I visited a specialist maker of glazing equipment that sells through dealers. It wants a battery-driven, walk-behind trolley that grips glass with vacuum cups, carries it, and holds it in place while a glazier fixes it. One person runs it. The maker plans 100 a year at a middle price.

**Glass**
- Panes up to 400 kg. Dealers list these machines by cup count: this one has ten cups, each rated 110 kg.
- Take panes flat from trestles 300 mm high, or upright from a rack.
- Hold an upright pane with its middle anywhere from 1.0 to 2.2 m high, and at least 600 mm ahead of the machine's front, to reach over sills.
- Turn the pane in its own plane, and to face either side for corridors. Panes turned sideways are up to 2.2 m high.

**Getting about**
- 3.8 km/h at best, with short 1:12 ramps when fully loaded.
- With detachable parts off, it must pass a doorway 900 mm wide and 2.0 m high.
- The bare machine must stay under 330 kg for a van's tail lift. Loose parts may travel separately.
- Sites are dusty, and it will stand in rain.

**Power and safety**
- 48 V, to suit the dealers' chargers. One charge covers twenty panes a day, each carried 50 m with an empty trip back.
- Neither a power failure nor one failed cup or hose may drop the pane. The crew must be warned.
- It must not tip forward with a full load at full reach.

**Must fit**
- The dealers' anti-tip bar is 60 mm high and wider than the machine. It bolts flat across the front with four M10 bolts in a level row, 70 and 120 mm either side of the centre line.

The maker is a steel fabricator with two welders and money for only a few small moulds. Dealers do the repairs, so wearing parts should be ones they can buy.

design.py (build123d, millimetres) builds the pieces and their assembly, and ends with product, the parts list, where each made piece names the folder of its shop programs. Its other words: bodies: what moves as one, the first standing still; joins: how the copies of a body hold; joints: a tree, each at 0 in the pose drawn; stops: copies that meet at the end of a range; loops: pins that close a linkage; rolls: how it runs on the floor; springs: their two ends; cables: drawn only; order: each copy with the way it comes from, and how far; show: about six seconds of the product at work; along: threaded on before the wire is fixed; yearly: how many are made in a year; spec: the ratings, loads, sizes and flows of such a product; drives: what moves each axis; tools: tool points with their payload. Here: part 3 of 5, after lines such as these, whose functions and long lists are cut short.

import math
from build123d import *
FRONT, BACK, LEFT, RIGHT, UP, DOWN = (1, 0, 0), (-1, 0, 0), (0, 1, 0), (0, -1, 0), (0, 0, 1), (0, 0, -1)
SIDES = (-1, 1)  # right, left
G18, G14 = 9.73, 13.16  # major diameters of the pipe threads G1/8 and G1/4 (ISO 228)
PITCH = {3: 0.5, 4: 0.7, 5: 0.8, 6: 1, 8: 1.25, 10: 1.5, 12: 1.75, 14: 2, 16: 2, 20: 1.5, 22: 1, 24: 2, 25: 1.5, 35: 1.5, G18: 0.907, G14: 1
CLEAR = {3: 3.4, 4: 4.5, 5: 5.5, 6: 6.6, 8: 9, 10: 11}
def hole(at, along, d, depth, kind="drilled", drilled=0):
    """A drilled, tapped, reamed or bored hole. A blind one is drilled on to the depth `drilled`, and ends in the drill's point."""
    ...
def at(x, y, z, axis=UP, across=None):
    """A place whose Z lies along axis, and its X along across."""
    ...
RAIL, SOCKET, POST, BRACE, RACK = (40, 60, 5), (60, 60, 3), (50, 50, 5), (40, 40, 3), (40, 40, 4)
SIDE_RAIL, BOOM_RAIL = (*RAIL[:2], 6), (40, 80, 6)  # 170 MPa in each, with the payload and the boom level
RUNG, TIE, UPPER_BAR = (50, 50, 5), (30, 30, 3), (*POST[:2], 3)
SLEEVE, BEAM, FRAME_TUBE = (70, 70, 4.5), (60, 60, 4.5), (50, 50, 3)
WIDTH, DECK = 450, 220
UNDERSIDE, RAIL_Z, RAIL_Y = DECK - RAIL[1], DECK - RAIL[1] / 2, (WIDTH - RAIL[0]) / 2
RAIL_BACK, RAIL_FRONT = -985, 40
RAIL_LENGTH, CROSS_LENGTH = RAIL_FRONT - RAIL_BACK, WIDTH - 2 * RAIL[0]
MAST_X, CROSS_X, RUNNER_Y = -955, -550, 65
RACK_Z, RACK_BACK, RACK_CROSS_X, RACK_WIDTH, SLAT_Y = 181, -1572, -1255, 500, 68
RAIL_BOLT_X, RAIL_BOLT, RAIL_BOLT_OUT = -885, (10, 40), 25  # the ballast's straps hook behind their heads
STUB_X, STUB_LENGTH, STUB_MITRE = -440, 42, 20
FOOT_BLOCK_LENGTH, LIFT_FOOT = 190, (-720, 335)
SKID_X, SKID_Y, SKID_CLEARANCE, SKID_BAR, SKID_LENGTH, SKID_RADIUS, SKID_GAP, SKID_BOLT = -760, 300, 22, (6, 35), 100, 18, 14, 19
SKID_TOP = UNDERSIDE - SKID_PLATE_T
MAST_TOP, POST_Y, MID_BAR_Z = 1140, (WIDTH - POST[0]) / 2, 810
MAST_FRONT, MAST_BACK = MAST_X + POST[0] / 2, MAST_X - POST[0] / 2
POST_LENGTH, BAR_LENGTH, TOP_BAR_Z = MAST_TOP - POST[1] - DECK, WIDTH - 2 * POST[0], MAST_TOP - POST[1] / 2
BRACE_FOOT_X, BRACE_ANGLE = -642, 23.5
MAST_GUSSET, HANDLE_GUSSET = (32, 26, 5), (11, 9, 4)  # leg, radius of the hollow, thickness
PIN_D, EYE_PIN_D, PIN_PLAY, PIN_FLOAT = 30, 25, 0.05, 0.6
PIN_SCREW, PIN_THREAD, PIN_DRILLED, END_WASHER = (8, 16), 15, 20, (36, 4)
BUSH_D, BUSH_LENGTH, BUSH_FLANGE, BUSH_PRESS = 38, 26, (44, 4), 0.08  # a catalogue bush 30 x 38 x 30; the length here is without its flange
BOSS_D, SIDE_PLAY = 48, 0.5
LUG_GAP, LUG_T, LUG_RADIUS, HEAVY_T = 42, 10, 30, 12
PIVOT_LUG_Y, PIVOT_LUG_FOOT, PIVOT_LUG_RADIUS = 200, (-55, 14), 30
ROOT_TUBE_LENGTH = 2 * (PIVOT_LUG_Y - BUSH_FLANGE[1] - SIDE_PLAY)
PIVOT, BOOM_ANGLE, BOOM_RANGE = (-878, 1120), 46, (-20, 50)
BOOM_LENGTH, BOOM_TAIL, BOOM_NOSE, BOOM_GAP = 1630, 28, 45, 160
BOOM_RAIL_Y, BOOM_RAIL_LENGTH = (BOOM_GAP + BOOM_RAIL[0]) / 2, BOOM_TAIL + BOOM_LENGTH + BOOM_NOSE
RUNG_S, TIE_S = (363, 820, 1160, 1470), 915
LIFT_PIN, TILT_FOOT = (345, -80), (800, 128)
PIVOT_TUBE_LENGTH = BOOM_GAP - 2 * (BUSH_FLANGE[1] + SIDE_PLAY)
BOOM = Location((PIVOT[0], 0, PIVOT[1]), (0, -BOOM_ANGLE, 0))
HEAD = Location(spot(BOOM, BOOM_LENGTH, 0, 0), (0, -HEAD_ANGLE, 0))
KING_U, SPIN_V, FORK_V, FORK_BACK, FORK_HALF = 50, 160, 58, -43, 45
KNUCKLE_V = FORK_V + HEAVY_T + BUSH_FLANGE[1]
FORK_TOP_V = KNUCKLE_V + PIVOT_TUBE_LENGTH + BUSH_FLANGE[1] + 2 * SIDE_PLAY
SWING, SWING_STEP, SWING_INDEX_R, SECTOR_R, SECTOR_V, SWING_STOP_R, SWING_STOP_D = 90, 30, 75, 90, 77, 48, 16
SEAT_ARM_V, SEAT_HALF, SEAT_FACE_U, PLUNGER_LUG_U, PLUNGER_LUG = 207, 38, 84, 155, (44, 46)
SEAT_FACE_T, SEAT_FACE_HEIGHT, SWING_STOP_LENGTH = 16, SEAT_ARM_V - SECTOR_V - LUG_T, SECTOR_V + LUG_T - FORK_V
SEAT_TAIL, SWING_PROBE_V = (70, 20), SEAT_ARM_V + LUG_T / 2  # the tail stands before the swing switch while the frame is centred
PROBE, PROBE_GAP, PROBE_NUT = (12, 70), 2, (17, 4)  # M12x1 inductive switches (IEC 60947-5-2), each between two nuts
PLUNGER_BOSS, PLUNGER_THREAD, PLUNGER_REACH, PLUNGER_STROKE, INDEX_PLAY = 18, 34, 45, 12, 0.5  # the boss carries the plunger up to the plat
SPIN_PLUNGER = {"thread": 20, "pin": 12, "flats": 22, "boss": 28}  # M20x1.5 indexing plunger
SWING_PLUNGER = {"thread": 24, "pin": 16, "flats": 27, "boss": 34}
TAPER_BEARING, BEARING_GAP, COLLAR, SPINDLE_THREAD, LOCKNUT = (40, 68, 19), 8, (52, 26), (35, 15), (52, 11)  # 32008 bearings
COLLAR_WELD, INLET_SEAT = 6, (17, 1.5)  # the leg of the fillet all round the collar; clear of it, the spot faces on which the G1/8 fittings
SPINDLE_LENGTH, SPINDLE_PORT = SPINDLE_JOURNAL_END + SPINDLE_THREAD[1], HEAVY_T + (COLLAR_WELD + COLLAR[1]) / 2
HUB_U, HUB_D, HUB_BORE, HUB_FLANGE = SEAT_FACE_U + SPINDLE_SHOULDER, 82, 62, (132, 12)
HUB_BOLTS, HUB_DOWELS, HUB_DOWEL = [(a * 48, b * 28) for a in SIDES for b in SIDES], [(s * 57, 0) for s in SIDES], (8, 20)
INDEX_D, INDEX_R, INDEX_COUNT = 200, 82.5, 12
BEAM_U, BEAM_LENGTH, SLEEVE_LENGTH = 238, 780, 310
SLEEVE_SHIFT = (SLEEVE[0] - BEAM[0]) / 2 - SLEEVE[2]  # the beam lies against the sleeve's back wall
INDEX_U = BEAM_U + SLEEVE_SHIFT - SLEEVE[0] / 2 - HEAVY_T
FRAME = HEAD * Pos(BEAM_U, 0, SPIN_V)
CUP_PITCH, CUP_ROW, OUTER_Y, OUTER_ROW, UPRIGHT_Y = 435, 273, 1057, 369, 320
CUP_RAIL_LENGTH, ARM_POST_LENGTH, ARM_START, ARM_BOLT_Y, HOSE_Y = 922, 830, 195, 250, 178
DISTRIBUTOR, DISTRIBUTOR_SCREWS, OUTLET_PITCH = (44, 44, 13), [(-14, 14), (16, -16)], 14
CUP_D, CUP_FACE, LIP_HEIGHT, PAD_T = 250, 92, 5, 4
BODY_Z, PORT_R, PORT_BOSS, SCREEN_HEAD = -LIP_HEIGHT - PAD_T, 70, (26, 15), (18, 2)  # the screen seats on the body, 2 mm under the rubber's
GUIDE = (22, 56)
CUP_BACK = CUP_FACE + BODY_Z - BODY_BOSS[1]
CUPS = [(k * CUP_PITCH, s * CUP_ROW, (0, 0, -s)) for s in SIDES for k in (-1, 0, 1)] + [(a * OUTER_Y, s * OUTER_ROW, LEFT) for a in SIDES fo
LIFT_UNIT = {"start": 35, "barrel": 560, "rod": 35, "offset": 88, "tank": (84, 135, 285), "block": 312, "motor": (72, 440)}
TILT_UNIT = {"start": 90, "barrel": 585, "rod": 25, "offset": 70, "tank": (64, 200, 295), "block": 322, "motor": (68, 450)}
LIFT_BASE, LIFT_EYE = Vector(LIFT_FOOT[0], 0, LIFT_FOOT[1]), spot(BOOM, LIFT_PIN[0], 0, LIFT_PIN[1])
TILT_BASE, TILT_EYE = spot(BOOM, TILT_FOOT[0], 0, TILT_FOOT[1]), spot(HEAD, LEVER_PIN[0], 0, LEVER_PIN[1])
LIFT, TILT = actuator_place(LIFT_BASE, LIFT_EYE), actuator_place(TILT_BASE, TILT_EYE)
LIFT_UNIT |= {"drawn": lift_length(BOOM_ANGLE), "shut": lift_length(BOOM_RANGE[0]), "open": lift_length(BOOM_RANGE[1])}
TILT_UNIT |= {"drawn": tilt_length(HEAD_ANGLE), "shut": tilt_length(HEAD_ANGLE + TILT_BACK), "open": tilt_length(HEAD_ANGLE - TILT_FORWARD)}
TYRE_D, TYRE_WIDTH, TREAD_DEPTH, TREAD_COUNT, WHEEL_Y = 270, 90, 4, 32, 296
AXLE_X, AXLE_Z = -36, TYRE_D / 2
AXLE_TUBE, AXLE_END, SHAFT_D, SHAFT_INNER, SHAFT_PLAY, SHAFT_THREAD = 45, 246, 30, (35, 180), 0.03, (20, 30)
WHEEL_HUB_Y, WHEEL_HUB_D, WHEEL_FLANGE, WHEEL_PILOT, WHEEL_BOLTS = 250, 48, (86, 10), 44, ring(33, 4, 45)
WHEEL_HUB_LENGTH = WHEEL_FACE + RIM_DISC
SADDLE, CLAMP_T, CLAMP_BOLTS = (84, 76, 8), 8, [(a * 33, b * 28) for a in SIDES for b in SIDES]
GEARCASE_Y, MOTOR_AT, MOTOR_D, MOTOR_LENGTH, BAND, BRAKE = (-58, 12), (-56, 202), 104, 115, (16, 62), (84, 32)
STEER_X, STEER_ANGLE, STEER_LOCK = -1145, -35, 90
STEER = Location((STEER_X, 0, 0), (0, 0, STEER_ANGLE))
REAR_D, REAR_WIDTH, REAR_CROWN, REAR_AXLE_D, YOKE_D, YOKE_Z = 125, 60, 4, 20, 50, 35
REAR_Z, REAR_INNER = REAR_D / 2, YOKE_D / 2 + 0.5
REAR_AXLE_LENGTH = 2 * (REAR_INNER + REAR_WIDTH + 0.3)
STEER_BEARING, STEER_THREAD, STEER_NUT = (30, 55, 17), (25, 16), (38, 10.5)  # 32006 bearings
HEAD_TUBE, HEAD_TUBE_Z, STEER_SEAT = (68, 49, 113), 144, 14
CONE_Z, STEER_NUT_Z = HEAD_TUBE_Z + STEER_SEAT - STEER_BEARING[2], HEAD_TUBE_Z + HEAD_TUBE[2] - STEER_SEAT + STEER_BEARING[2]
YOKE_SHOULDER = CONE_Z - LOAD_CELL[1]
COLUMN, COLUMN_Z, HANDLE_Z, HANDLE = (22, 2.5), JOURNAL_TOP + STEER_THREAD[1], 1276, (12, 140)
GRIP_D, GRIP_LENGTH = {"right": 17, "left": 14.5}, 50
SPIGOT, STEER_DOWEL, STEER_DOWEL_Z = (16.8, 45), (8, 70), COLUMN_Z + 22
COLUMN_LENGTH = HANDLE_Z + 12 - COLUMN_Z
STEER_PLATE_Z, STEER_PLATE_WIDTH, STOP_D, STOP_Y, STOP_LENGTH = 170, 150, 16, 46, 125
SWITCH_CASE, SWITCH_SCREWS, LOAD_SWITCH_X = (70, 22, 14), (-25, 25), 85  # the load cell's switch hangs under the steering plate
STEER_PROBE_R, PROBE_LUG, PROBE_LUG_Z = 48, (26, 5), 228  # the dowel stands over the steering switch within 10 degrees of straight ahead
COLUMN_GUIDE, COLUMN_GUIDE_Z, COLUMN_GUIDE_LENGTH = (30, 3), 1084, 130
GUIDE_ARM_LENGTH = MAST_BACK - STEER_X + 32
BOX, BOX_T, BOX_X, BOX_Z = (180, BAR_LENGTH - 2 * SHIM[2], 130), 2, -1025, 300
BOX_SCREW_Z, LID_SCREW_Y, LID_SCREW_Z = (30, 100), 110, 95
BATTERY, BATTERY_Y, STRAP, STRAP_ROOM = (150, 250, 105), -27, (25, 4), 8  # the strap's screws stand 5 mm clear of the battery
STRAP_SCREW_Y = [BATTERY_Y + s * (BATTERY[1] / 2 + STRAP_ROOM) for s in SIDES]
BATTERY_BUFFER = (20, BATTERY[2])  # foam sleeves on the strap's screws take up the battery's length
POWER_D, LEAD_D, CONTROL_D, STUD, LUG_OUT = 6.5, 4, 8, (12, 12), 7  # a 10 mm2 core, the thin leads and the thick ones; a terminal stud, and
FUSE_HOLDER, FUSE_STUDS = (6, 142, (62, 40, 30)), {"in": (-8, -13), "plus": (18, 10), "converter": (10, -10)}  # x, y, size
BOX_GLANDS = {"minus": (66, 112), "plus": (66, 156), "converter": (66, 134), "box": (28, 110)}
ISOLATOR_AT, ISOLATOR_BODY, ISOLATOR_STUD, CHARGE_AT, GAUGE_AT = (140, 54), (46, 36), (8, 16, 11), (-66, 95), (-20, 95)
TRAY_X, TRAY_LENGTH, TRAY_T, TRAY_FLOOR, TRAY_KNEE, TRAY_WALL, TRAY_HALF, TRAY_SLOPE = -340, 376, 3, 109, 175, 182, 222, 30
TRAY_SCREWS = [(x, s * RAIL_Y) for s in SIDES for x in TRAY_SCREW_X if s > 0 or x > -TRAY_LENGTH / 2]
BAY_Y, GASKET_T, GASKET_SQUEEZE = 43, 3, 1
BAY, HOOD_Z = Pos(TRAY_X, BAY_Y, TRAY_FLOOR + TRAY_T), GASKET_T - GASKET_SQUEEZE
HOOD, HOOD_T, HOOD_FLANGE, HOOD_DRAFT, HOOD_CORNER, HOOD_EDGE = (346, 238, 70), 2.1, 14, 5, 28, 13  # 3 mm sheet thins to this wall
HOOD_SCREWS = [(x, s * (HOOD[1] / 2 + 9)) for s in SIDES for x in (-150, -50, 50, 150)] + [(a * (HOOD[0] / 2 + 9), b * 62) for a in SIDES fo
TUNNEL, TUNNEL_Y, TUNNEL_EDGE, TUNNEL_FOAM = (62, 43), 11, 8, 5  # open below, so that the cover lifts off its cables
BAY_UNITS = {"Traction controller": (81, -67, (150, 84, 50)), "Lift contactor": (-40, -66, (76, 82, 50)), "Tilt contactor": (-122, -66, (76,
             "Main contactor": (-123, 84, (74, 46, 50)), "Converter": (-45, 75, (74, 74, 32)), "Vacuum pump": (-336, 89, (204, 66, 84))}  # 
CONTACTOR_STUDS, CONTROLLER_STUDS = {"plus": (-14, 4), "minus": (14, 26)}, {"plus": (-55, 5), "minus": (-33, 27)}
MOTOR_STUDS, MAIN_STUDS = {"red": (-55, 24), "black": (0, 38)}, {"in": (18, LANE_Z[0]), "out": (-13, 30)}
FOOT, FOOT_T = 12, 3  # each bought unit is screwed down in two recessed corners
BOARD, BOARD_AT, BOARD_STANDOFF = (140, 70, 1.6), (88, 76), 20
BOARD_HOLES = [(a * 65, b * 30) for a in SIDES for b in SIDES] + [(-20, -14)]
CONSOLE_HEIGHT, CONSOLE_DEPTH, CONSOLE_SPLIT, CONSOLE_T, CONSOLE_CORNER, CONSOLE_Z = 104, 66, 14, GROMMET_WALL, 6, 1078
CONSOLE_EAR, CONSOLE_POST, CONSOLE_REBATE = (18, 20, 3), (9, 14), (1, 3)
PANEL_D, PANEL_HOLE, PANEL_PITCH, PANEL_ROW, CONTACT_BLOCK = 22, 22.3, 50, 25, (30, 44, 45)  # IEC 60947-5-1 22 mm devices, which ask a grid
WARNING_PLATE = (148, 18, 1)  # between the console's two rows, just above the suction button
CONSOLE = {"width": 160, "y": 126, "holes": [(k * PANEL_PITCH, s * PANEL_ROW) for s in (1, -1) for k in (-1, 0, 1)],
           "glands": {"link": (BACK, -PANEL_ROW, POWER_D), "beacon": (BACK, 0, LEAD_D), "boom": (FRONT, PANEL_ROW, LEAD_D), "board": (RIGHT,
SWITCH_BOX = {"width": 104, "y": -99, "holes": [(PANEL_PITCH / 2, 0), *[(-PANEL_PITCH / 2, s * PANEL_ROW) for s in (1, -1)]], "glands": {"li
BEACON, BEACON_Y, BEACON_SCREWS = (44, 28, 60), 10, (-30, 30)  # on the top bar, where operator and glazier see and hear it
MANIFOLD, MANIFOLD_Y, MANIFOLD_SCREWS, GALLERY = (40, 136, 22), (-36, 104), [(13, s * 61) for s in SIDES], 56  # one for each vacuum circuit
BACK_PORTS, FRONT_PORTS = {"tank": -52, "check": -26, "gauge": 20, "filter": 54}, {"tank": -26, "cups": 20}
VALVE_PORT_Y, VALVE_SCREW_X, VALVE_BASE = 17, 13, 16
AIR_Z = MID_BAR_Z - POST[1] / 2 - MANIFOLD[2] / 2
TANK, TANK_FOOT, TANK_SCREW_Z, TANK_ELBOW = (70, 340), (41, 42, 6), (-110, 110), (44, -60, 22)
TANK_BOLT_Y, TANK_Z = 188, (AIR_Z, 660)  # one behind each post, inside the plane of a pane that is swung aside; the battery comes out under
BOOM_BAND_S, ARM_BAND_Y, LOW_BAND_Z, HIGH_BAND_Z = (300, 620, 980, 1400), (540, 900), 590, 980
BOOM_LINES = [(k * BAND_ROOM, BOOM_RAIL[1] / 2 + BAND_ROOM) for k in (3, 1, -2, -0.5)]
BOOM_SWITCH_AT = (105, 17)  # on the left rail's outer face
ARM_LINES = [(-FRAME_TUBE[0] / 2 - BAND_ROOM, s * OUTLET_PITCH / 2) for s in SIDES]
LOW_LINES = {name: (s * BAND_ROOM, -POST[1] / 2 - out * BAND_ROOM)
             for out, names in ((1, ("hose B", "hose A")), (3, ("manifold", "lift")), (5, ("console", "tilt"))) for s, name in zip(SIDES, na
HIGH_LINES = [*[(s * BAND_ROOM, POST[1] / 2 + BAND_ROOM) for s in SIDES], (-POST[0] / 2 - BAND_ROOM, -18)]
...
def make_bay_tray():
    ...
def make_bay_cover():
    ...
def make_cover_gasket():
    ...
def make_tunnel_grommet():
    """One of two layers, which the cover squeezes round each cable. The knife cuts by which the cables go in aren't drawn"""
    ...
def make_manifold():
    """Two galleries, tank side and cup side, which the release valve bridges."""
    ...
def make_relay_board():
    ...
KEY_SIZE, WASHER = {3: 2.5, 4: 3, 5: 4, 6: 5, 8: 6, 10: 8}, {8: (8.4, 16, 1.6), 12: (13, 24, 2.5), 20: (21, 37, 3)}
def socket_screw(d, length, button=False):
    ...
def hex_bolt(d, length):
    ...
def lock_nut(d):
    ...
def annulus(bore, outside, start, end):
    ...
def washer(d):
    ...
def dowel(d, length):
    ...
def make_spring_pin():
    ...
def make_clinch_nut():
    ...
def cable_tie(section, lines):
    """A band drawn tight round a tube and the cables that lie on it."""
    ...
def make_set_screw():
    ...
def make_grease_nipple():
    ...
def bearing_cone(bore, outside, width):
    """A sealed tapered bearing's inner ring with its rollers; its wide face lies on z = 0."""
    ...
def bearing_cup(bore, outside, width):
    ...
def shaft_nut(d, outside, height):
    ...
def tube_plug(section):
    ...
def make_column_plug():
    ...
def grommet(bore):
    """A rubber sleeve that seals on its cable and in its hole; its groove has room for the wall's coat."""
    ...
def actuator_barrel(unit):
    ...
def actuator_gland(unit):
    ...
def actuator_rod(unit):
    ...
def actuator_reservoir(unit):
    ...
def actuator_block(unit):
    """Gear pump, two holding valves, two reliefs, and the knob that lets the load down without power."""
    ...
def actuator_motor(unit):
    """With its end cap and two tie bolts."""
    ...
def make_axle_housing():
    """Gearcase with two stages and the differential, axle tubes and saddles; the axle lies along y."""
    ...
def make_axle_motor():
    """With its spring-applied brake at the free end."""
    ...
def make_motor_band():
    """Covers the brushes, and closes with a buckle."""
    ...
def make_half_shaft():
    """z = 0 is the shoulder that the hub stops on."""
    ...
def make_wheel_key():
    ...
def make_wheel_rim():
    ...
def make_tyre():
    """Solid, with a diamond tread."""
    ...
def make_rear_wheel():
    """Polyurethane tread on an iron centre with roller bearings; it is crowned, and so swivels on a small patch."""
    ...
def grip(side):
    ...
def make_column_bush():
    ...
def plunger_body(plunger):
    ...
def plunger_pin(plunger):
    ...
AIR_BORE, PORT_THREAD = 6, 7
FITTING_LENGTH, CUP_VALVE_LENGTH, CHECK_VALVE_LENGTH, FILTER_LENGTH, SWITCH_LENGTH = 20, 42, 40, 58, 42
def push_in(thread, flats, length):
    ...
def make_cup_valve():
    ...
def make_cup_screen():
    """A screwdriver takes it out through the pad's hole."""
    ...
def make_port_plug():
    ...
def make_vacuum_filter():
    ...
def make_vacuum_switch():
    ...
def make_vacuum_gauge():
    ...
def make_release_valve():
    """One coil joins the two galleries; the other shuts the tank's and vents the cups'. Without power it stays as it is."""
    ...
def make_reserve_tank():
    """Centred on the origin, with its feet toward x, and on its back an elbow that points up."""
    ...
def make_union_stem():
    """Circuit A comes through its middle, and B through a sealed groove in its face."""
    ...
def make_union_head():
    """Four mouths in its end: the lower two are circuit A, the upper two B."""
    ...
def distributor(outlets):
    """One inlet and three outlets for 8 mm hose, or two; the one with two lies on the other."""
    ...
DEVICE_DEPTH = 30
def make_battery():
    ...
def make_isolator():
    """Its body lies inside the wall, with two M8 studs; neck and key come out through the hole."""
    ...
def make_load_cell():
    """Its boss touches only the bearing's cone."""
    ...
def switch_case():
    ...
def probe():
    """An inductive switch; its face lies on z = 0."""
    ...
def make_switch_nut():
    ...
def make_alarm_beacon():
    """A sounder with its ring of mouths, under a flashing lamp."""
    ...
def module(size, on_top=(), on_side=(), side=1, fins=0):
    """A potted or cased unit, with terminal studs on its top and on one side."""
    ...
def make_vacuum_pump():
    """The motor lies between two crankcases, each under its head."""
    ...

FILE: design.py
def panel_shell(box, start, end, inside):
    """Adds the walls and corner posts of an enclosure between two depths; it is hollow between the depths inside."""
    block(about(box["width"]), about(CONSOLE_HEIGHT), (start, end), CONSOLE_CORNER)
    block(about(box["width"] - 2 * CONSOLE_T), about(CONSOLE_HEIGHT - 2 * CONSOLE_T), inside, CONSOLE_CORNER - CONSOLE_T, Mode.SUBTRACT)
    for p in panel_posts(box):
        rod(CONSOLE_POST[0], start, end, Pos(*p, 0))


def panel_rim(box):
    """The lid's rim, which laps over the base and holds the seal."""
    wall, depth = CONSOLE_REBATE
    with BuildPart(mode=Mode.PRIVATE) as part:
        for inset, mode in ((0, Mode.ADD), (wall, Mode.SUBTRACT)):
            block(about(box["width"] - 2 * inset), about(CONSOLE_HEIGHT - 2 * inset), (CONSOLE_SPLIT, CONSOLE_SPLIT + depth), CONSOLE_CORNER - inset, mode)
    return part.part


def panel_base(box):
    """Closed at the back, with a lug at each side."""
    reach, height, t = CONSOLE_EAR
    with BuildPart() as part:
        block(about(box["width"] + 2 * reach), [TOP_BAR_Z - CONSOLE_Z + y for y in about(height)], (CONSOLE_DEPTH - t, CONSOLE_DEPTH), 4)
        panel_shell(box, CONSOLE_SPLIT, CONSOLE_DEPTH, (CONSOLE_SPLIT, CONSOLE_DEPTH - CONSOLE_T))
        add(panel_rim(box), mode=Mode.SUBTRACT)
        drill([hole((*p, CONSOLE_SPLIT), UP, 4, CONSOLE_POST[1], "tapped", CONSOLE_POST[1] + 3) for p in panel_posts(box)])
        drill([*[hole((*p, CONSOLE_DEPTH), DOWN, CLEAR[5], t) for p in panel_screws(box)], *panel_glands(box)])
    return part.part


def panel_lid(box):
    with BuildPart() as part:
        panel_shell(box, 0, CONSOLE_SPLIT, (CONSOLE_T, CONSOLE_SPLIT))
        add(panel_rim(box))
        drill([*[hole((*p, 0), UP, PANEL_HOLE, CONSOLE_T) for p in box["holes"]], *[hole((*p, 0), UP, CLEAR[4], CONSOLE_SPLIT) for p in panel_posts(box)]])
    return part.part


def panel_device(kind):
    """A 22 mm device; its bezel lies on z = 0, and the groove below takes its contact block."""
    tail = [(0, -DEVICE_DEPTH), (17, -DEVICE_DEPTH), (19, -24), (19, -22), (18, -22), (18, -20), (19, -20), (19, -14)]
    with BuildPart() as part:
        revolve(half_section([*tail, (PANEL_D, -14), (PANEL_D, 0), (28, 0), (28, 5), (25, 8), (0, 8)]), Axis.Z)
        if kind == "mushroom":
            revolve(half_section([(0, 8), (18, 8), (18, 26), (40, 28), (40, 36), (30, 41), (0, 43)]), Axis.Z)
        elif kind == "lever":
            revolve(half_section([(0, 8), (16, 8), (7, 18), (7, 34), (13, 38), (13, 46), (0, 48)]), Axis.Z)
        elif kind == "knob":
            block(about(5), about(20), (8, 26), 2)
        else:
            rod(19, 8, 11)
    return part.part


def make_contact_block():
    """A holder that clips onto a device's tail, with the contacts behind it."""
    width, height, depth = CONTACT_BLOCK
    with BuildPart() as part:
        block(about(width), about(height), (-depth, -14), 2)
        revolve(half_section([(0, -DEVICE_DEPTH - 0.1), (19.1, -DEVICE_DEPTH - 0.1), (19.1, -21.9), (18.1, -21.9), (18.1, -20.1), (19.1, -20.1), (19.1, -14), (0, -14)]), Axis.Z, mode=Mode.SUBTRACT)
    return part.part


def make_panel_nut():
    return annulus(PANEL_D, 27, 0, 6)


def make_warning_plate():
    """Its lettering isn't drawn."""
    width, height, t = WARNING_PLATE
    with BuildPart() as part:
        block(about(width), about(height), (0, t), 2)
    return part.part


def make_board_spacer():
    return annulus(3.2, 6, 0, BOARD_STANDOFF)


# ================================================================ places
def crosswise(x, z, length):
    """A tube that lies across the machine, centred."""
    return at(x, length / 2, z, RIGHT, FRONT)


def lengthwise(x, y, z):
    return at(x, y, z, FRONT, LEFT)


def lug_pair(x, z, gap=LUG_GAP, t=LUG_T):
    return [at(x, y, z, RIGHT, FRONT) for y in (-gap / 2, gap / 2 + t)]


def bush_pair(tube_place, length):
    return [tube_place * at(0, 0, -BUSH_FLANGE[1]), tube_place * at(0, 0, length + BUSH_FLANGE[1], DOWN)]


def both_ends(tube_place, length):
    return [tube_place, tube_place * at(0, 0, length, DOWN)]


def mouths(frame, holes):
    return [frame * at(*h["at"], -Vector(h["along"])) for h in holes]


def pin_place(point, kind):
    return crosswise(point.X, point.Z, PINS[kind][1])


FLIP = at(0, 0, 0, DOWN)
SIDE_RAILS, BOOM_RAILS = [lengthwise(RAIL_BACK, s * RAIL_Y, RAIL_Z) for s in SIDES], [BOOM * lengthwise(-BOOM_TAIL, s * BOOM_RAIL_Y, 0) for s in SIDES]
FOOT_BLOCK, RACK_END = at(LIFT_FOOT[0], FOOT_BLOCK_LENGTH / 2, DECK + RAIL[0] / 2, RIGHT, UP), crosswise(RACK_BACK, RACK_Z, RACK_WIDTH)
AXLE_ENDS = [at(AXLE_X, s * WHEEL_HUB_Y, AXLE_Z, (0, s, 0)) for s in SIDES]
WHEELS = [at(AXLE_X, s * WHEEL_Y, AXLE_Z, (0, s, 0)) for s in SIDES]
MOTOR = at(AXLE_X + MOTOR_AT[0], GEARCASE_Y[1], MOTOR_AT[1], LEFT)
ROOT, TILT_TUBE = BOOM * crosswise(0, 0, ROOT_TUBE_LENGTH), HEAD * at(0, PIVOT_TUBE_LENGTH / 2, 0, RIGHT, DOWN)
KNUCKLE = HEAD * at(KING_U, 0, KNUCKLE_V, UP, LEFT)
SPIN = HEAD * at(0, 0, SPIN_V, FRONT, LEFT)  # z is the distance ahead of the tilt pin
PLUNGERS = [HEAD * at(KING_U + SWING_INDEX_R, 0, FORK_V - PLUNGER_BOSS), SPIN * Pos(0, INDEX_R, PLUNGER_LUG_U)]
TAPER_PLACES = [SPIN * Pos(0, 0, HUB_U), SPIN * at(0, 0, HUB_U + 2 * TAPER_BEARING[2] + BEARING_GAP, DOWN)]
UNION = SPIN * Pos(0, 0, SEAT_FACE_U + SPINDLE_LENGTH)
SPINDLE_INLETS = [SPIN * at(x * COLLAR[0] / 2, y * COLLAR[0] / 2, SEAT_FACE_U + SPINDLE_PORT, (x, y, 0), UP) * Pos(0, 0, -INLET_SEAT[1]) for x, y in INLETS]
STEER_PLACES = [at(STEER_X, 0, CONE_Z), at(STEER_X, 0, STEER_NUT_Z, DOWN)]
STEER_DECK = Pos(STEER_X, 0, STEER_PLATE_Z + HEAVY_T)
LOAD_SWITCH, BOOM_SWITCH = at(STEER_X + LOAD_SWITCH_X, 0, STEER_PLATE_Z, DOWN), BOOM * at(BOOM_SWITCH_AT[0], BOOM_RAIL_Y + BOOM_RAIL[0] / 2, BOOM_SWITCH_AT[1], LEFT)
STEER_PROBE = at(STEER_X - STEER_PROBE_R, 0, STEER_DOWEL_Z - STEER_DOWEL[0] / 2 - PROBE_GAP, DOWN, LEFT)
SWING_PROBE = HEAD * at(KING_U - SEAT_TAIL[0] - PROBE_GAP, 0, SWING_PROBE_V, BACK)
PROBE_NUTS = [*[at(STEER_X - STEER_PROBE_R, 0, z, side, LEFT) for z, side in ((PROBE_LUG_Z + PROBE_LUG[1], UP), (PROBE_LUG_Z, DOWN))],
              *[HEAD * at(u, 0, SWING_PROBE_V, side) for u, side in ((FORK_BACK - HEAVY_T, BACK), (FORK_BACK, FRONT))]]
PIN_PLACES = [("boom", pin_place(BOOM.position, "boom")), ("tilt", pin_place(HEAD.position, "tilt")), ("king", HEAD * at(KING_U, 0, FORK_V - PIN_FLOAT)),
              *[("eye", pin_place(p, "eye")) for p in (LIFT_BASE, LIFT_EYE, TILT_BASE, TILT_EYE)], ("axle", STEER * crosswise(0, REAR_Z, REAR_AXLE_LENGTH))]
PIN_ENDS = [end for kind, place in PIN_PLACES for end in (place * FLIP, place * Pos(0, 0, PINS[kind][1]))]
STEMS = [FRAME * at(0, y, z, FRONT, port) for y, z, port in CUPS]  # z is the distance ahead of the tube's middle
DISTRIBUTORS = [FRAME * at(-BEAM[0] / 2, s * UPRIGHT_Y, 0, BACK, (0, s, 0)) for s in SIDES]
BOX_AT = Pos(BOX_X, 0, BOX_Z)
BOX_FLOOR = BOX_AT * Pos(0, 0, BOX_T)
BOX_DEVICES, ISOLATOR = [BOX_AT * at(x, BOX[1] / 2, z, LEFT) for x, z in (CHARGE_AT, GAUGE_AT)], BOX_AT * at(BOX_T - BOX[0] / 2, *ISOLATOR_AT, BACK)
FUSES, BOX_EXITS = BOX_FLOOR * Pos(*FUSE_HOLDER[:2], 0), [BOX_AT * at(*p, 0, DOWN) for p in BOX_GLANDS.values()]
HOOD_AT, BEACON_AT = BAY * Pos(0, 0, HOOD_Z), Pos(MAST_X, BEACON_Y, MAST_TOP)
HOOD_EXITS = mouths(HOOD_AT, HOOD_LEADS)
PANELS = [(at(MAST_BACK - CONSOLE_DEPTH, box["y"], CONSOLE_Z, FRONT, LEFT), box) for box in (CONSOLE, SWITCH_BOX)]
DEVICES = [panel * at(*p, 0, DOWN) for panel, box in PANELS for p in box["holes"]]
CONSOLE_EXITS, SWITCH_BOX_EXITS = (dict(zip(box["glands"], mouths(panel, panel_glands(box)))) for panel, box in PANELS)
MANIFOLDS = [Pos(MAST_X, y, AIR_Z - MANIFOLD[2] / 2) for y in MANIFOLD_Y]  # circuit A, circuit B
REAR_PORTS = {name: [at(MAST_X - MANIFOLD[0] / 2, middle + y, AIR_Z, BACK, DOWN) for middle in MANIFOLD_Y] for name, y in BACK_PORTS.items()}
SWITCH_PORTS = [at(MAST_X + MANIFOLD[0] / 2, middle + y, AIR_Z, FRONT) for middle in MANIFOLD_Y for y in FRONT_PORTS.values()]
RELEASES = [manifold * at(0, 0, 0, DOWN, BACK) for manifold in MANIFOLDS]
TANKS = [Pos(MAST_BACK - TANK_FOOT[0], s * TANK_BOLT_Y + TANK_FOOT[1], z) for s, z in zip(SIDES, TANK_Z)]
CLAMP_PLACES = [(AXLE_X + x, s * RAIL_Y + y) for s in SIDES for x, y in CLAMP_BOLTS]
SKID_PLACES = [(SKID_X + x * SKID_BOLT, s * SKID_Y) for s in SIDES for x in SIDES]


def copies_at(places, piece):
    return [place * piece for place in places]


def bay_unit(name):
    return BAY * Pos(*BAY_UNITS[name][:2], 0)


if __name__ == "__main__":
    assembly = Compound(children=[
        *copies_at(SIDE_RAILS, make_side_rail()),  # Side rail
        *copies_at([at(RAIL_BOLT_X, s * (WIDTH / 2 + RAIL_BOLT_OUT), RAIL_Z, (0, s, 0)) for s in SIDES], hex_bolt(*RAIL_BOLT)),  # Rail bolt
        *copies_at([at(RAIL_BOLT_X, s * WIDTH / 2, RAIL_Z, (0, s, 0)) for s in SIDES], lock_nut(RAIL_BOLT[0])),  # Rail nut
        crosswise(RAIL_FRONT + SOCKET[0] / 2, RAIL_Z, WIDTH) * make_front_socket(),  # Front socket-1
        *copies_at([at(RAIL_FRONT + SOCKET[0] / 2, s * WIDTH / 2, RAIL_Z, (0, s, 0)) for s in SIDES], tube_plug(SOCKET)),  # Socket plug
        *copies_at([crosswise(x, RAIL_Z, CROSS_LENGTH) for x in (MAST_X, CROSS_X)], make_cross_tube()),  # Cross tube
        *copies_at([lengthwise(MAST_X + RAIL[0] / 2, s * RUNNER_Y, RAIL_Z) for s in SIDES], make_deck_runner()),  # Deck runner
        FOOT_BLOCK * make_foot_block(),  # Foot block-1
        *copies_at(SIDE_RAILS, make_rail_cap()),  # Rail cap
        *copies_at(both_ends(FOOT_BLOCK, FOOT_BLOCK_LENGTH), make_foot_cap()),  # Foot cap
        *copies_at(lug_pair(*LIFT_FOOT), make_foot_lug()),  # Foot lug
        *copies_at([at(STUB_X, s * RAIL_Y, UNDERSIDE, DOWN) for s in SIDES], make_stub_foot()),  # Stub foot
        *copies_at([at(RAIL_BACK, s * RAIL_Y, RACK_Z, BACK) for s in SIDES], make_rack_side()),  # Rack side
        RACK_END * make_rack_end(),  # Rack end-1
        *copies_at(both_ends(RACK_END, RACK_WIDTH), make_rack_cap()),  # Rack cap
        crosswise(RACK_CROSS_X, RACK_Z, CROSS_LENGTH) * make_rack_cross_bar(),  # Rack cross bar-1
        *copies_at([lengthwise(RACK_BACK + RACK[0] / 2, s * SLAT_Y, RACK_Z) for s in SIDES], make_rack_slat()),  # Rack slat
        at(MAST_X, -POST_Y, DECK) * make_right_post(),  # Right post-1
        at(MAST_X, POST_Y, DECK) * make_left_post(),  # Left post-1
        crosswise(MAST_X, TOP_BAR_Z, WIDTH) * make_top_bar(),  # Top bar-1
        crosswise(MAST_X, TOP_BAR_Z - POST[1], BAR_LENGTH) * make_upper_bar(),  # Upper bar-1
        crosswise(MAST_X, MID_BAR_Z, BAR_LENGTH) * make_middle_bar(),  # Middle bar-1
        *copies_at([at(MAST_X + s * MAST_GUSSET[2] / 2, s * BAR_LENGTH / 2, MID_BAR_Z + POST[1] / 2, (-s, 0, 0), (0, -s, 0)) for s in SIDES], make_mast_gusset()),  # Mast gusset
        *copies_at([Location((BRACE_FOOT_X, s * RAIL_Y, DECK), (0, -BRACE_ANGLE, 0)) for s in SIDES], make_brace()),  # Brace
        *copies_at(lug_pair(*PIVOT, 2 * PIVOT_LUG_Y, HEAVY_T), make_pivot_lug()),  # Pivot lug
        *copies_at([*[at(MAST_X, s * WIDTH / 2, TOP_BAR_Z, (0, s, 0)) for s in SIDES], at(MAST_BACK - GUIDE_ARM_LENGTH, 0, TOP_BAR_Z, BACK)], tube_plug(POST)),  # Mast plug
        *copies_at([at(SKID_X, s * SKID_Y, UNDERSIDE if s < 0 else SKID_TOP, (0, 0, s)) for s in SIDES], make_skid_plate()),  # Skid plate
        *copies_at([at(SKID_X, s * SKID_Y, SKID_TOP) for s in SIDES], make_skid()),  # Skid
        *copies_at([at(*p, UNDERSIDE) for p in SKID_PLACES], hex_bolt(8, 25)),  # Skid bolt
        *copies_at([at(*p, SKID_TOP - SKID_BAR[0], DOWN) for p in SKID_PLACES], lock_nut(8)),  # Skid nut
        # drive axle
        Pos(AXLE_X, 0, AXLE_Z) * make_axle_housing(),  # Axle housing-1
        MOTOR * make_axle_motor(),  # Axle motor-1
        MOTOR * make_motor_band(),  # Motor band-1
        *copies_at(AXLE_ENDS, make_half_shaft()),  # Half shaft
        *copies_at([at(AXLE_X, s * RAIL_Y, DECK) for s in SIDES], make_clamp_plate()),  # Clamp plate
        *copies_at([at(*p, UNDERSIDE - SADDLE[2], DOWN, LEFT) for p in CLAMP_PLACES], hex_bolt(8, 90)),  # Axle bolt
        *copies_at([at(*p, DECK + CLAMP_T) for p in CLAMP_PLACES], lock_nut(8)),  # Axle nut
        *copies_at(AXLE_ENDS, make_wheel_key()),  # Wheel key
        *copies_at(AXLE_ENDS, make_wheel_hub()),  # Wheel hub
        *copies_at([end * Pos(0, 0, WHEEL_HUB_LENGTH) for end in AXLE_ENDS], washer(SHAFT_THREAD[0])),  # Hub washer
        *copies_at([end * Pos(0, 0, WHEEL_HUB_LENGTH + WASHER[SHAFT_THREAD[0]][2]) for end in AXLE_ENDS], lock_nut(SHAFT_THREAD[0])),  # Hub nut
        *copies_at(WHEELS, make_wheel_rim()),  # Wheel rim
        *copies_at(WHEELS, make_tyre()),  # Tyre
        *copies_at([end * Pos(*p, WHEEL_HUB_LENGTH) for end in AXLE_ENDS for p in WHEEL_BOLTS], hex_bolt(8, 16)),  # Wheel bolt
        # steering
        at(STEER_X, 0, STEER_PLATE_Z) * make_steering_plate(),  # Steering plate-1
        at(STEER_X, 0, HEAD_TUBE_Z) * make_head_tube(),  # Head tube-1
        *copies_at([STEER_DECK * Pos((STOP_D + STEER_DOWEL[0]) / 2, s * STOP_Y, 0) for s in SIDES], make_steering_stop()),  # Steering stop
        at(STEER_X, 0, PROBE_LUG_Z) * make_switch_lug(),  # Switch lug-1
        STEER_PROBE * probe(),  # Steering switch-1
        *copies_at(PROBE_NUTS, make_switch_nut()),  # Switch nut
        STEER * Pos(0, 0, YOKE_SHOULDER) * make_load_cell(),  # Load cell-1
        LOAD_SWITCH * switch_case(),  # Load switch-1
        *copies_at([case * Pos(x, 0, SWITCH_CASE[2]) for case in (LOAD_SWITCH, BOOM_SWITCH) for x in SWITCH_SCREWS], socket_screw(6, 25)),  # Switch screw
        at(MAST_BACK, 0, TOP_BAR_Z, BACK, RIGHT) * make_guide_arm(),  # Guide arm-1
        at(STEER_X, 0, COLUMN_GUIDE_Z) * make_column_guide(),  # Column guide-1
        at(STEER_X, 0, COLUMN_GUIDE_Z + COLUMN_GUIDE_LENGTH) * make_column_bush(),  # Column bush-1
        *copies_at(STEER_PLACES, bearing_cone(*STEER_BEARING)),  # Steering cone
        *copies_at(STEER_PLACES, bearing_cup(*STEER_BEARING)),  # Steering cup
        STEER * Pos(0, 0, YOKE_Z) * make_steering_yoke(),  # Steering yoke-1
        STEER * Pos(0, 0, STEER_NUT_Z) * shaft_nut(STEER_THREAD[0], *STEER_NUT),  # Steering nut-1
        STEER * Pos(0, 0, COLUMN_Z) * make_steering_column(),  # Steering column-1
        STEER * Pos(0, 0, COLUMN_Z + COLUMN_LENGTH) * make_column_plug(),  # Column plug-1
        STEER * at(COLUMN[0] / 2, 0, STEER_DOWEL_Z, BACK) * make_spring_pin(),  # Steering dowel-1
        STEER * crosswise(0, HANDLE_Z, HANDLE[1]) * make_handle_bar(),  # Handle bar-1
        *copies_at([STEER * at(s * HANDLE_GUSSET[2] / 2, s * COLUMN[0] / 2, HANDLE_Z - HANDLE[0] / 2, (-s, 0, 0), (0, s, 0)) for s in SIDES], make_handle_gusset()),  # Handle gusset
        STEER * at(0, GRIP_LENGTH - 4 - HANDLE[1] / 2, HANDLE_Z, RIGHT) * grip("right"),  # Right grip-1
        STEER * at(0, HANDLE[1] / 2 + 4 - GRIP_LENGTH, HANDLE_Z, LEFT) * grip("left"),  # Left grip-1
        PIN_PLACES[7][1] * make_rear_axle(),  # Rear axle-1

        STEER * at(0, 0, REAR_Z - PINS["axle"][0] / 2 - 16, DOWN) * make_set_screw(),  # Axle set screw-1
        *copies_at([STEER * at(0, s * REAR_INNER, REAR_Z, (0, s, 0)) for s in SIDES], make_rear_wheel()),  # Rear wheel
        # boom
        *copies_at(BOOM_RAILS, make_boom_rail()),  # Boom rail
        *copies_at([both_ends(rail, BOOM_RAIL_LENGTH)[1] for rail in BOOM_RAILS], make_boom_cap()),  # Boom cap
        *copies_at([BOOM * place for place in lug_pair(0, 0, BOOM_GAP, BOOM_RAIL[0])], make_boom_tail()),  # Boom tail
        *copies_at([BOOM * crosswise(s, 0, BOOM_GAP) for s in RUNG_S], make_boom_rung()),  # Boom rung
        BOOM * crosswise(TIE_S, (RUNG[1] - TIE[1]) / 2, BOOM_GAP) * make_boom_tie(),  # Boom tie-1
        ROOT * make_root_tube(),  # Root tube-1
        BOOM_SWITCH * switch_case(),  # Boom switch-1
        *copies_at([BOOM * at(BOOM_LENGTH, s * BOOM_GAP / 2, 0, (0, s, 0)) for s in SIDES], make_tip_boss()),  # Tip boss
        *copies_at([BOOM * place for place in lug_pair(*LIFT_PIN)], make_lift_lug()),  # Lift lug
        *copies_at([BOOM * place for place in lug_pair(*TILT_FOOT)], make_tilt_lug()),  # Tilt lug
        *copies_at([*bush_pair(ROOT, ROOT_TUBE_LENGTH), *bush_pair(TILT_TUBE, PIVOT_TUBE_LENGTH), *bush_pair(KNUCKLE, PIVOT_TUBE_LENGTH)], make_pivot_bush()),  # Pivot bush
        *copies_at([place * at(BOSS_D / 2, 0, length / 2, FRONT) for place, length in ((ROOT, ROOT_TUBE_LENGTH), (TILT_TUBE, PIVOT_TUBE_LENGTH), (KNUCKLE, PIVOT_TUBE_LENGTH))], make_grease_nipple()),  # Grease nipple
        PIN_PLACES[0][1] * make_boom_pin(),  # Boom pin-1
        PIN_PLACES[1][1] * make_tilt_pin(),  # Tilt pin-1
        PIN_PLACES[2][1] * make_kingpin(),  # Kingpin-1
        *copies_at([place for kind, place in PIN_PLACES if kind == "eye"], make_actuator_pin()),  # Actuator pin
        *copies_at(PIN_ENDS, make_end_washer()),  # End washer
        *copies_at([end * Pos(0, 0, END_WASHER[1]) for end in PIN_ENDS], socket_screw(*PIN_SCREW)),  # Pin screw
        # actuators
        LIFT * actuator_barrel(LIFT_UNIT),  # Lift barrel-1
        LIFT * actuator_gland(LIFT_UNIT),  # Lift gland-1
        LIFT * actuator_reservoir(LIFT_UNIT),  # Lift reservoir-1
        LIFT * actuator_block(LIFT_UNIT),  # Lift pump block-1
        LIFT * actuator_motor(LIFT_UNIT),  # Lift motor-1
        LIFT * actuator_rod(LIFT_UNIT),  # Lift rod-1
        TILT * actuator_barrel(TILT_UNIT),  # Tilt barrel-1
        TILT * actuator_gland(TILT_UNIT),  # Tilt gland-1
        TILT * actuator_reservoir(TILT_UNIT),  # Tilt reservoir-1
        TILT * actuator_block(TILT_UNIT),  # Tilt pump block-1
        TILT * actuator_motor(TILT_UNIT),  # Tilt motor-1
        TILT * actuator_rod(TILT_UNIT),  # Tilt rod-1
        # head
        *copies_at([TILT_TUBE, KNUCKLE], make_pivot_tube()),  # Pivot tube
        *copies_at([HEAD * place for place in lug_pair(0, 0)], make_tilt_cheek()),  # Tilt cheek
        HEAD * lengthwise(FORK_BACK - HEAVY_T, 0, FORK_V) * make_fork_back(),  # Fork back-1
        HEAD * at(KING_U, 0, FORK_V) * make_fork_floor(),  # Fork floor-1
        HEAD * at(KING_U, 0, FORK_TOP_V) * make_fork_top(),  # Fork top-1
        HEAD * at(KING_U, 0, SECTOR_V) * make_swing_sector(),  # Swing sector-1
        HEAD * at(KING_U - SWING_STOP_R, 0, FORK_V) * make_swing_stop(),  # Swing stop-1
        SWING_PROBE * probe(),  # Swing switch-1
        HEAD * at(KING_U, 0, SEAT_ARM_V) * make_seat_arm(),  # Seat arm-1
        HEAD * lengthwise(SEAT_FACE_U + HEAVY_T - SEAT_FACE_T, 0, SECTOR_V + LUG_T) * make_seat_face(),  # Seat face-1
        HEAD * lengthwise(PLUNGER_LUG_U, 0, SEAT_ARM_V + LUG_T) * make_plunger_lug(),  # Plunger lug-1
        SPIN * Pos(0, 0, SEAT_FACE_U) * make_spindle(),  # Spindle-1
        PLUNGERS[0] * make_swing_plunger_boss(),  # Swing plunger boss-1
        PLUNGERS[0] * plunger_body(SWING_PLUNGER),  # Swing plunger body-1
        PLUNGERS[0] * plunger_pin(SWING_PLUNGER),  # Swing plunger pin-1
        PLUNGERS[1] * Pos(0, 0, HEAVY_T) * make_plunger_boss(),  # Plunger boss-1
        PLUNGERS[1] * plunger_body(SPIN_PLUNGER),  # Plunger body-1
        PLUNGERS[1] * plunger_pin(SPIN_PLUNGER),  # Plunger pin-1
        *copies_at(TAPER_PLACES, bearing_cone(*TAPER_BEARING)),  # Bearing cone
        *copies_at(TAPER_PLACES, bearing_cup(*TAPER_BEARING)),  # Bearing cup
        TAPER_PLACES[1] * FLIP * shaft_nut(SPINDLE_THREAD[0], *LOCKNUT),  # Spindle locknut-1
        SPIN * Pos(0, 0, HUB_U) * make_spin_hub(),  # Spin hub-1
        *copies_at([SPIN * Pos(*p, INDEX_U - HUB_FLANGE[1]) for p in HUB_DOWELS], dowel(*HUB_DOWEL)),  # Hub dowel
        *copies_at([SPIN * at(*p, INDEX_U - HUB_FLANGE[1], DOWN) for p in HUB_BOLTS], socket_screw(10, 22)),  # Hub screw
        UNION * make_union_stem(),  # Union stem-1
        UNION * make_union_head(),  # Union head-1
        *copies_at(SPINDLE_INLETS + REAR_PORTS["tank"], push_in(G18, 14, FITTING_LENGTH)),  # Hose fitting
        # cup frame
        SPIN * Pos(0, 0, INDEX_U) * make_index_plate(),  # Index plate-1
        FRAME * crosswise(SLEEVE_SHIFT, 0, SLEEVE_LENGTH) * make_beam_sleeve(),  # Beam sleeve-1
        FRAME * crosswise(0, 0, BEAM_LENGTH) * make_main_beam(),  # Main beam-1
        *copies_at([FRAME * at(0, a * UPRIGHT_Y, s * BEAM[1] / 2, (0, 0, s)) for s in SIDES for a in SIDES], make_frame_upright()),  # Frame upright
        *copies_at([FRAME * crosswise(0, s * CUP_ROW, CUP_RAIL_LENGTH) for s in SIDES], make_cup_rail()),  # Cup rail
        *copies_at([FRAME * at(0, s * ARM_START, 0, (0, s, 0)) for s in SIDES], make_extension_arm()),  # Extension arm
        *copies_at([FRAME * at(0, s * OUTER_Y, -ARM_POST_LENGTH / 2) for s in SIDES], make_arm_post()),  # Arm post
        *copies_at([FRAME * at(0, s * ARM_BOLT_Y, -BEAM[1] / 2, DOWN) for s in SIDES], hex_bolt(10, 75)),  # Arm bolt
        *copies_at([FRAME * at(0, s * ARM_BOLT_Y, BEAM[1] / 2) for s in SIDES], lock_nut(10)),  # Arm nut
        *copies_at([*[FRAME * at(0, a * CUP_RAIL_LENGTH / 2, s * CUP_ROW, (0, a, 0)) for a in SIDES for s in SIDES],
                    *[FRAME * at(0, a * OUTER_Y, s * ARM_POST_LENGTH / 2, (0, 0, s)) for s in SIDES for a in SIDES]], tube_plug(FRAME_TUBE)),  # Frame plug
        *copies_at(DISTRIBUTORS, distributor(3)),  # Distributor
        *copies_at([place * Pos(0, 0, DISTRIBUTOR[2]) for place in DISTRIBUTORS], distributor(2)),  # Distributor tee
        *copies_at([place * Pos(*p, 2 * DISTRIBUTOR[2]) for place in DISTRIBUTORS for p in DISTRIBUTOR_SCREWS], socket_screw(4, 30)),  # Distributor screw
        *copies_at([stem * Pos(0, 0, -GUIDE[1] / 2) for stem in STEMS], make_stem_guide()),  # Stem guide
        *copies_at([stem * Pos(0, 0, CUP_BACK - STEM_SEAT) for stem in STEMS], make_cup_stem()),  # Cup stem
        *copies_at([stem * Pos(0, 0, FRAME_TUBE[0] / 2) for stem in STEMS], make_cup_spring()),  # Cup spring
        *copies_at([stem * at(0, 0, -GUIDE[1] / 2, DOWN) for stem in STEMS], washer(12)),  # Stem washer
        *copies_at([stem * at(0, 0, -GUIDE[1] / 2 - WASHER[12][2], DOWN) for stem in STEMS], lock_nut(12)),  # Stem nut
        *copies_at([stem * at(0, 0, CUP_FACE + BODY_Z, DOWN) for stem in STEMS], make_cup_body()),  # Cup body
        *copies_at([stem * Pos(0, 0, CUP_FACE) for stem in STEMS], make_cup_pad()),  # Cup pad
        *copies_at([stem * Pos(PORT_R, 0, CUP_FACE + BODY_Z) for stem in STEMS], make_cup_screen()),  # Cup screen
        *copies_at([stem * at(PORT_R, 0, CUP_FACE + BODY_Z - PORT_BOSS[1], DOWN) for stem in STEMS], make_cup_valve()),  # Cup valve
        *copies_at([stem * Pos(0, 0, CUP_FACE) for stem in STEMS[6:]], make_cup_cover()),  # Cup cover
        # battery box
        BOX_AT * make_battery_box(),  # Battery box-1
        *copies_at([at(MAST_X, s * BOX[1] / 2, BOX_Z, (0, s, 0), (-s, 0, 0)) for s in SIDES], make_box_shim()),  # Box shim
        *copies_at([at(MAST_X, s * (BOX[1] / 2 - BOX_T), BOX_Z + z, (0, -s, 0)) for s in SIDES for z in BOX_SCREW_Z], socket_screw(5, 10, True)),  # Box screw
        *copies_at([BOX_AT * at(*(Vector(h["at"]) + Vector(h["along"]) * BOX_T), h["along"]) for h in BOX_HOLES], make_clinch_nut()),  # Clinch nut
        *copies_at([BOX_FLOOR * at(s * (BOX[0] / 2 - BOX_T), BATTERY_Y, BOX_T, (-s, 0, 0), (0, -s, 0)) for s in SIDES], make_battery_pad()),  # Battery pad
        BOX_FLOOR * Pos(0, BATTERY_Y, 0) * make_battery(),  # Battery-1
        *copies_at([BOX_FLOOR * Pos(0, y, 0) for y in STRAP_SCREW_Y], annulus(6, BATTERY_BUFFER[0], 0, BATTERY_BUFFER[1])),  # Battery buffer
        BOX_FLOOR * Pos(0, 0, BATTERY[2]) * make_battery_strap(),  # Battery strap-1
        *copies_at([BOX_FLOOR * Pos(0, y, BATTERY[2] + STRAP[1]) for y in STRAP_SCREW_Y], socket_screw(6, 120)),  # Strap screw
        *copies_at([BOX_AT * at(0, y, 0, DOWN) for y in STRAP_SCREW_Y], lock_nut(6)),  # Strap nut
        FUSES * module(FUSE_HOLDER[2], FUSE_STUDS.values()),  # Fuse holder-1
        ISOLATOR * make_isolator(),  # Isolator-1
        BOX_DEVICES[0] * panel_device("flat"),  # Charging socket-1
        BOX_DEVICES[1] * panel_device("flat"),  # Battery gauge-1
        *copies_at([*BOX_EXITS[:2], *HOOD_EXITS[:2], CONSOLE_EXITS["link"], SWITCH_BOX_EXITS["link"]], grommet(POWER_D)),  # Box grommet
        *copies_at([*BOX_EXITS[2:], HOOD_EXITS[2], CONSOLE_EXITS["beacon"], CONSOLE_EXITS["boom"]], grommet(LEAD_D)),  # Lead grommet
        BOX_AT * at(0.25, 0, BOX[2] + BOX_T, DOWN) * make_battery_lid(),  # Battery lid-1
        *copies_at([BOX_AT * at(-BOX[0] / 2 - BOX_T, s * LID_SCREW_Y, LID_SCREW_Z, BACK) for s in SIDES], socket_screw(4, 8, True)),  # Lid screw
        # front bay
        Pos(TRAY_X, 0, TRAY_FLOOR) * make_bay_tray(),  # Bay tray-1
        *copies_at([at(TRAY_X + x, y, UNDERSIDE - TRAY_T, DOWN) for x, y in TRAY_SCREWS], socket_screw(5, 10, True)),  # Tray screw
        bay_unit("Traction controller") * module(BAY_UNITS["Traction controller"][2], CONTROLLER_STUDS.values(), MOTOR_STUDS.values()),  # Traction controller-1
        *copies_at([bay_unit("Lift contactor"), bay_unit("Tilt contactor")], module(BAY_UNITS["Lift contactor"][2], CONTACTOR_STUDS.values())),  # Reversing contactor
        bay_unit("Main contactor") * module(BAY_UNITS["Main contactor"][2], on_side=MAIN_STUDS.values(), side=-1),  # Main contactor-1
        bay_unit("Converter") * module(BAY_UNITS["Converter"][2], fins=5),  # Converter-1
        bay_unit("Vacuum pump") * make_vacuum_pump(),  # Vacuum pump-1
        *copies_at([*[BAY * Pos(*p, FOOT_T) for unit in BAY_UNITS.values() for p in foot_holes(*unit)], *[BOX_FLOOR * Pos(*p, FOOT_T) for p in foot_holes(*FUSE_HOLDER)]], socket_screw(4, 8)),  # Module screw
        *copies_at([BAY * Pos(BOARD_AT[0] + x, BOARD_AT[1] + y, 0) for x, y in BOARD_HOLES], make_board_spacer()),  # Board spacer
        BAY * Pos(*BOARD_AT, BOARD_STANDOFF) * make_relay_board(),  # Relay board-1
        *copies_at([BAY * Pos(BOARD_AT[0] + x, BOARD_AT[1] + y, BOARD_STANDOFF + BOARD[2]) for x, y in BOARD_HOLES], socket_screw(3, 25)),  # Board screw
        BAY * make_cover_gasket(),  # Cover gasket-1
        *[BAY * lengthwise(-HOOD[0] / 2 - HOOD_FLANGE + k * TUNNEL_FOAM, TUNNEL_Y, GASKET_T) * make_tunnel_grommet() for k in (0, 1)],  # Tunnel grommet
        HOOD_AT * make_bay_cover(),  # Bay cover-1
        *copies_at([HOOD_AT * Pos(*p, HOOD_T) for p in HOOD_SCREWS], socket_screw(4, 8, True)),  # Cover screw
        # controls
        PANELS[0][0] * panel_base(CONSOLE),  # Console-1
        PANELS[0][0] * panel_lid(CONSOLE),  # Console lid-1
        PANELS[1][0] * panel_base(SWITCH_BOX),  # Switch box-1
        PANELS[1][0] * panel_lid(SWITCH_BOX),  # Switch box lid-1
        *copies_at([panel * at(*p, 0, DOWN) for panel, box in PANELS for p in panel_posts(box)], socket_screw(4, 25)),  # Console lid screw
        *copies_at([*[panel * at(*p, CONSOLE_DEPTH - CONSOLE_EAR[2], DOWN) for panel, box in PANELS for p in panel_screws(box)],
                    *[BEACON_AT * Pos(0, y, FOOT_T) for y in BEACON_SCREWS]], socket_screw(5, 8, True)),  # Console screw
        CONSOLE_EXITS["board"] * grommet(CONTROL_D),  # Console grommet-1
        BEACON_AT * make_alarm_beacon(),  # Alarm beacon-1
        DEVICES[0] * panel_device("lever"),  # Travel lever-1
        *copies_at(DEVICES[1:3], panel_device("lever")),  # Lever switch
        DEVICES[3] * panel_device("flat"),  # Suction button-1
        PANELS[0][0] * at(0, 0, 0, DOWN) * make_warning_plate(),  # Warning plate-1
        DEVICES[4] * panel_device("flat"),  # Alarm lamp-1
        *copies_at([DEVICES[5], DEVICES[8]], panel_device("flat")),  # Release button
        DEVICES[6] * panel_device("mushroom"),  # Stop button-1
        DEVICES[7] * panel_device("knob"),  # Key switch-1
        *copies_at([*[place * at(0, 0, -CONSOLE_T, DOWN) for place in DEVICES], ISOLATOR * Pos(0, 0, BOX_T), *[place * at(0, 0, -BOX_T, DOWN) for place in BOX_DEVICES]], make_panel_nut()),  # Panel nut
        *copies_at(DEVICES, make_contact_block()),  # Contact block
        # the two vacuum circuits' manifolds and tanks
        *copies_at(MANIFOLDS, make_manifold()),  # Manifold
        *copies_at([manifold * at(*p, 0, DOWN) for manifold in MANIFOLDS for p in MANIFOLD_SCREWS], socket_screw(5, 30)),  # Manifold screw
        *copies_at([place for manifold in MANIFOLDS for place in mouths(manifold, MANIFOLD_HOLES[:2])], make_port_plug()),  # Port plug
        *copies_at(REAR_PORTS["filter"], make_vacuum_filter()),  # Vacuum filter
        *copies_at(REAR_PORTS["check"], push_in(G18, 14, CHECK_VALVE_LENGTH)),  # Check valve
        *copies_at(REAR_PORTS["gauge"], make_vacuum_gauge()),  # Vacuum gauge
        *copies_at(SWITCH_PORTS[::2], make_vacuum_switch()),  # Vacuum switch
        *copies_at(SWITCH_PORTS[1::2], make_vacuum_switch()),  # Cup vacuum switch
        *copies_at(RELEASES, make_release_valve()),  # Release valve
        *copies_at([valve * Pos(s * VALVE_SCREW_X, 0, VALVE_BASE) for valve in RELEASES for s in SIDES], socket_screw(4, 25)),  # Valve screw
        *copies_at(TANKS, make_reserve_tank()),  # Reserve tank
        *copies_at([tank * at(TANK_FOOT[0] - TANK_FOOT[2], -TANK_FOOT[1], z, BACK) for tank in TANKS for z in TANK_SCREW_Z], socket_screw(5, 12, True)),  # Tank screw
        # cable ties
        *copies_at([BOOM_RAILS[1] * Pos(0, 0, BOOM_TAIL + s) for s in BOOM_BAND_S], cable_tie(BOOM_RAIL, BOOM_LINES)),  # Boom cable tie
        *copies_at([FRAME * at(0, s * y, 0, LEFT) for s in SIDES for y in ARM_BAND_Y], cable_tie(FRAME_TUBE, ARM_LINES)),  # Arm cable tie
        Pos(MAST_X, POST_Y, LOW_BAND_Z) * cable_tie(POST, LOW_LINES.values()),  # Lower cable tie-1
        Pos(MAST_X, POST_Y, HIGH_BAND_Z) * cable_tie(POST, HIGH_LINES),  # Upper cable tie-1
    ])


# ================================================================ what each piece is
RED, BLACK, ZINC = "#b3101f paint", "black paint", "zinc steel"
S235, S355 = "mild steel S235", "structural steel S355"


def made(names, material, finish, **more):
    return {name: {"folder": name.lower().replace(" ", "_"), "material": material, "finish": finish, **more} for name in names.split(", ")}


def bought(name, finish, grams, material="steel", **more):
    return {"bought": name, "finish": finish, "material": material, "grams": grams, **more}


def thread(d, start, end, male=True, pitch=0, place=(0, 0)):
    return [{"male": male, "d": d, "pitch": pitch or PITCH[d], "from": [*place, start], "to": [*place, end]}]


def enclosure(name, box, grams):
    """A bought push-button enclosure: its base and its lid."""
    size = f"{box['width']} x {CONSOLE_HEIGHT} x {CONSOLE_DEPTH}"
    posts = [t for p in panel_posts(box) for t in thread(4, CONSOLE_SPLIT, CONSOLE_SPLIT + CONSOLE_POST[1], False, place=p)]
    return {name: bought(f"base of a die-cast push-button enclosure {size}, IP65, with lugs", RED, grams[0], "aluminium", threads=posts),
            f"{name} lid": bought(f"lid of a die-cast push-button enclosure {size}, IP65, with foamed-in seal and {len(box['holes'])} holes of 22 mm", RED, grams[1], "aluminium")}


ACTUATOR_KIND = "with holding valves, manual lowering valve and PTFE-lined spherical bearings in both eyes"
LIFT_NAME = f"electro-hydraulic linear actuator 48 V 800 W, 60 mm bore, 34 kN, 400 mm stroke, {ACTUATOR_KIND}"
TILT_NAME = f"electro-hydraulic linear actuator 48 V 500 W, 60 mm bore, 18 kN, 290 mm stroke, {ACTUATOR_KIND}"
AXLE_NAME = "transaxle gear motor 48 V 800 W, 40:1, 1,500 kg axle load, 30 mm stubs, with differential and spring-applied brake of 8 N m"
WHEEL_NAME = "heavy-duty wheel 270 x 90, treaded elastic solid rubber tyre on a steel rim, 800 kg at 6 km/h"
PLUNGER_NAME, SWING_PLUNGER_NAME = (f"indexing plunger M{p['thread']}x{PITCH[p['thread']]}, hardened {p['pin']} mm pin, with spring and rest position" for p in (SPIN_PLUNGER, SWING_PLUNGER))
TAPER_NAME, STEER_NAME = "sealed tapered roller bearing 32008, 40 x 68 x 19", "sealed tapered roller bearing 32006, 30 x 55 x 17"
UNION_NAME = "two-passage rotary union for vacuum, G1/8 with face seal, with two push-in outlets for 8 mm hose on each passage"

PORT, DEVICE_THREAD = thread(G18, 0, -PORT_THREAD), thread(PANEL_D, 0, -14)
# Screws without a lock nut, the cup stems and the plungers go in with thread locker, and pipe threads with sealant; neither is drawn
STANDARD = {"Skid bolt": "ISO4017 M8x25", "Skid nut": "ISO7040 M8", "Axle bolt": "ISO4017 M8x90", "Axle nut": "ISO7040 M8", "Hub washer": "ISO7089 M20", "Hub nut": "ISO10511 M20x1.5",
            "Wheel bolt": "ISO4017 M8x16", "Switch screw": "ISO4762 M6x25", "Rail bolt": "ISO4017 M10x40", "Rail nut": "ISO7040 M10", "Clinch nut": "CLINCH M4",
            "Axle set screw": "ISO4026 M8x16", "Pin screw": "ISO4762 M8x16", "Hub dowel": "ISO2338 8x20", "Hub screw": "ISO4762 M10x22",
            "Arm bolt": "ISO4017 M10x75", "Arm nut": "ISO7040 M10", "Distributor screw": "ISO4762 M4x30", "Stem washer": "ISO7089 M12", "Stem nut": "ISO7040 M12",
            "Box screw": "ISO7380 M5x10", "Strap screw": "ISO4762 M6x120", "Strap nut": "ISO7040 M6", "Lid screw": "ISO7380 M4x8", "Tray screw": "ISO7380 M5x10",
            "Module screw": "ISO4762 M4x8", "Board screw": "ISO4762 M3x25", "Cover screw": "ISO7380 M4x8", "Console screw": "ISO7380 M5x8", "Manifold screw": "ISO4762 M5x30",
            "Console lid screw": "ISO4762 M4x25", "Valve screw": "ISO4762 M4x25", "Tank screw": "ISO7380 M5x12"}
PIECES = {
    **made("Front socket, Stub foot, Rack cap, Right post, Left post, Top bar, Upper bar, Middle bar, Mast gusset, Brace, "
           "Skid plate, Head tube, Switch lug, Steering stop, Guide arm, Column guide, Steering column, Handle bar, Handle gusset, Index plate, Beam sleeve, Main beam, Frame upright, Cup rail, "
           "Extension arm, Arm post, Stem guide, Boom cap, Boom tail, Foot cap", S235, RED),
    **made("Side rail, Cross tube, Deck runner, Foot block, Rail cap, Rack side, Rack end, Rack cross bar, Rack slat, Steering plate", S355, RED),
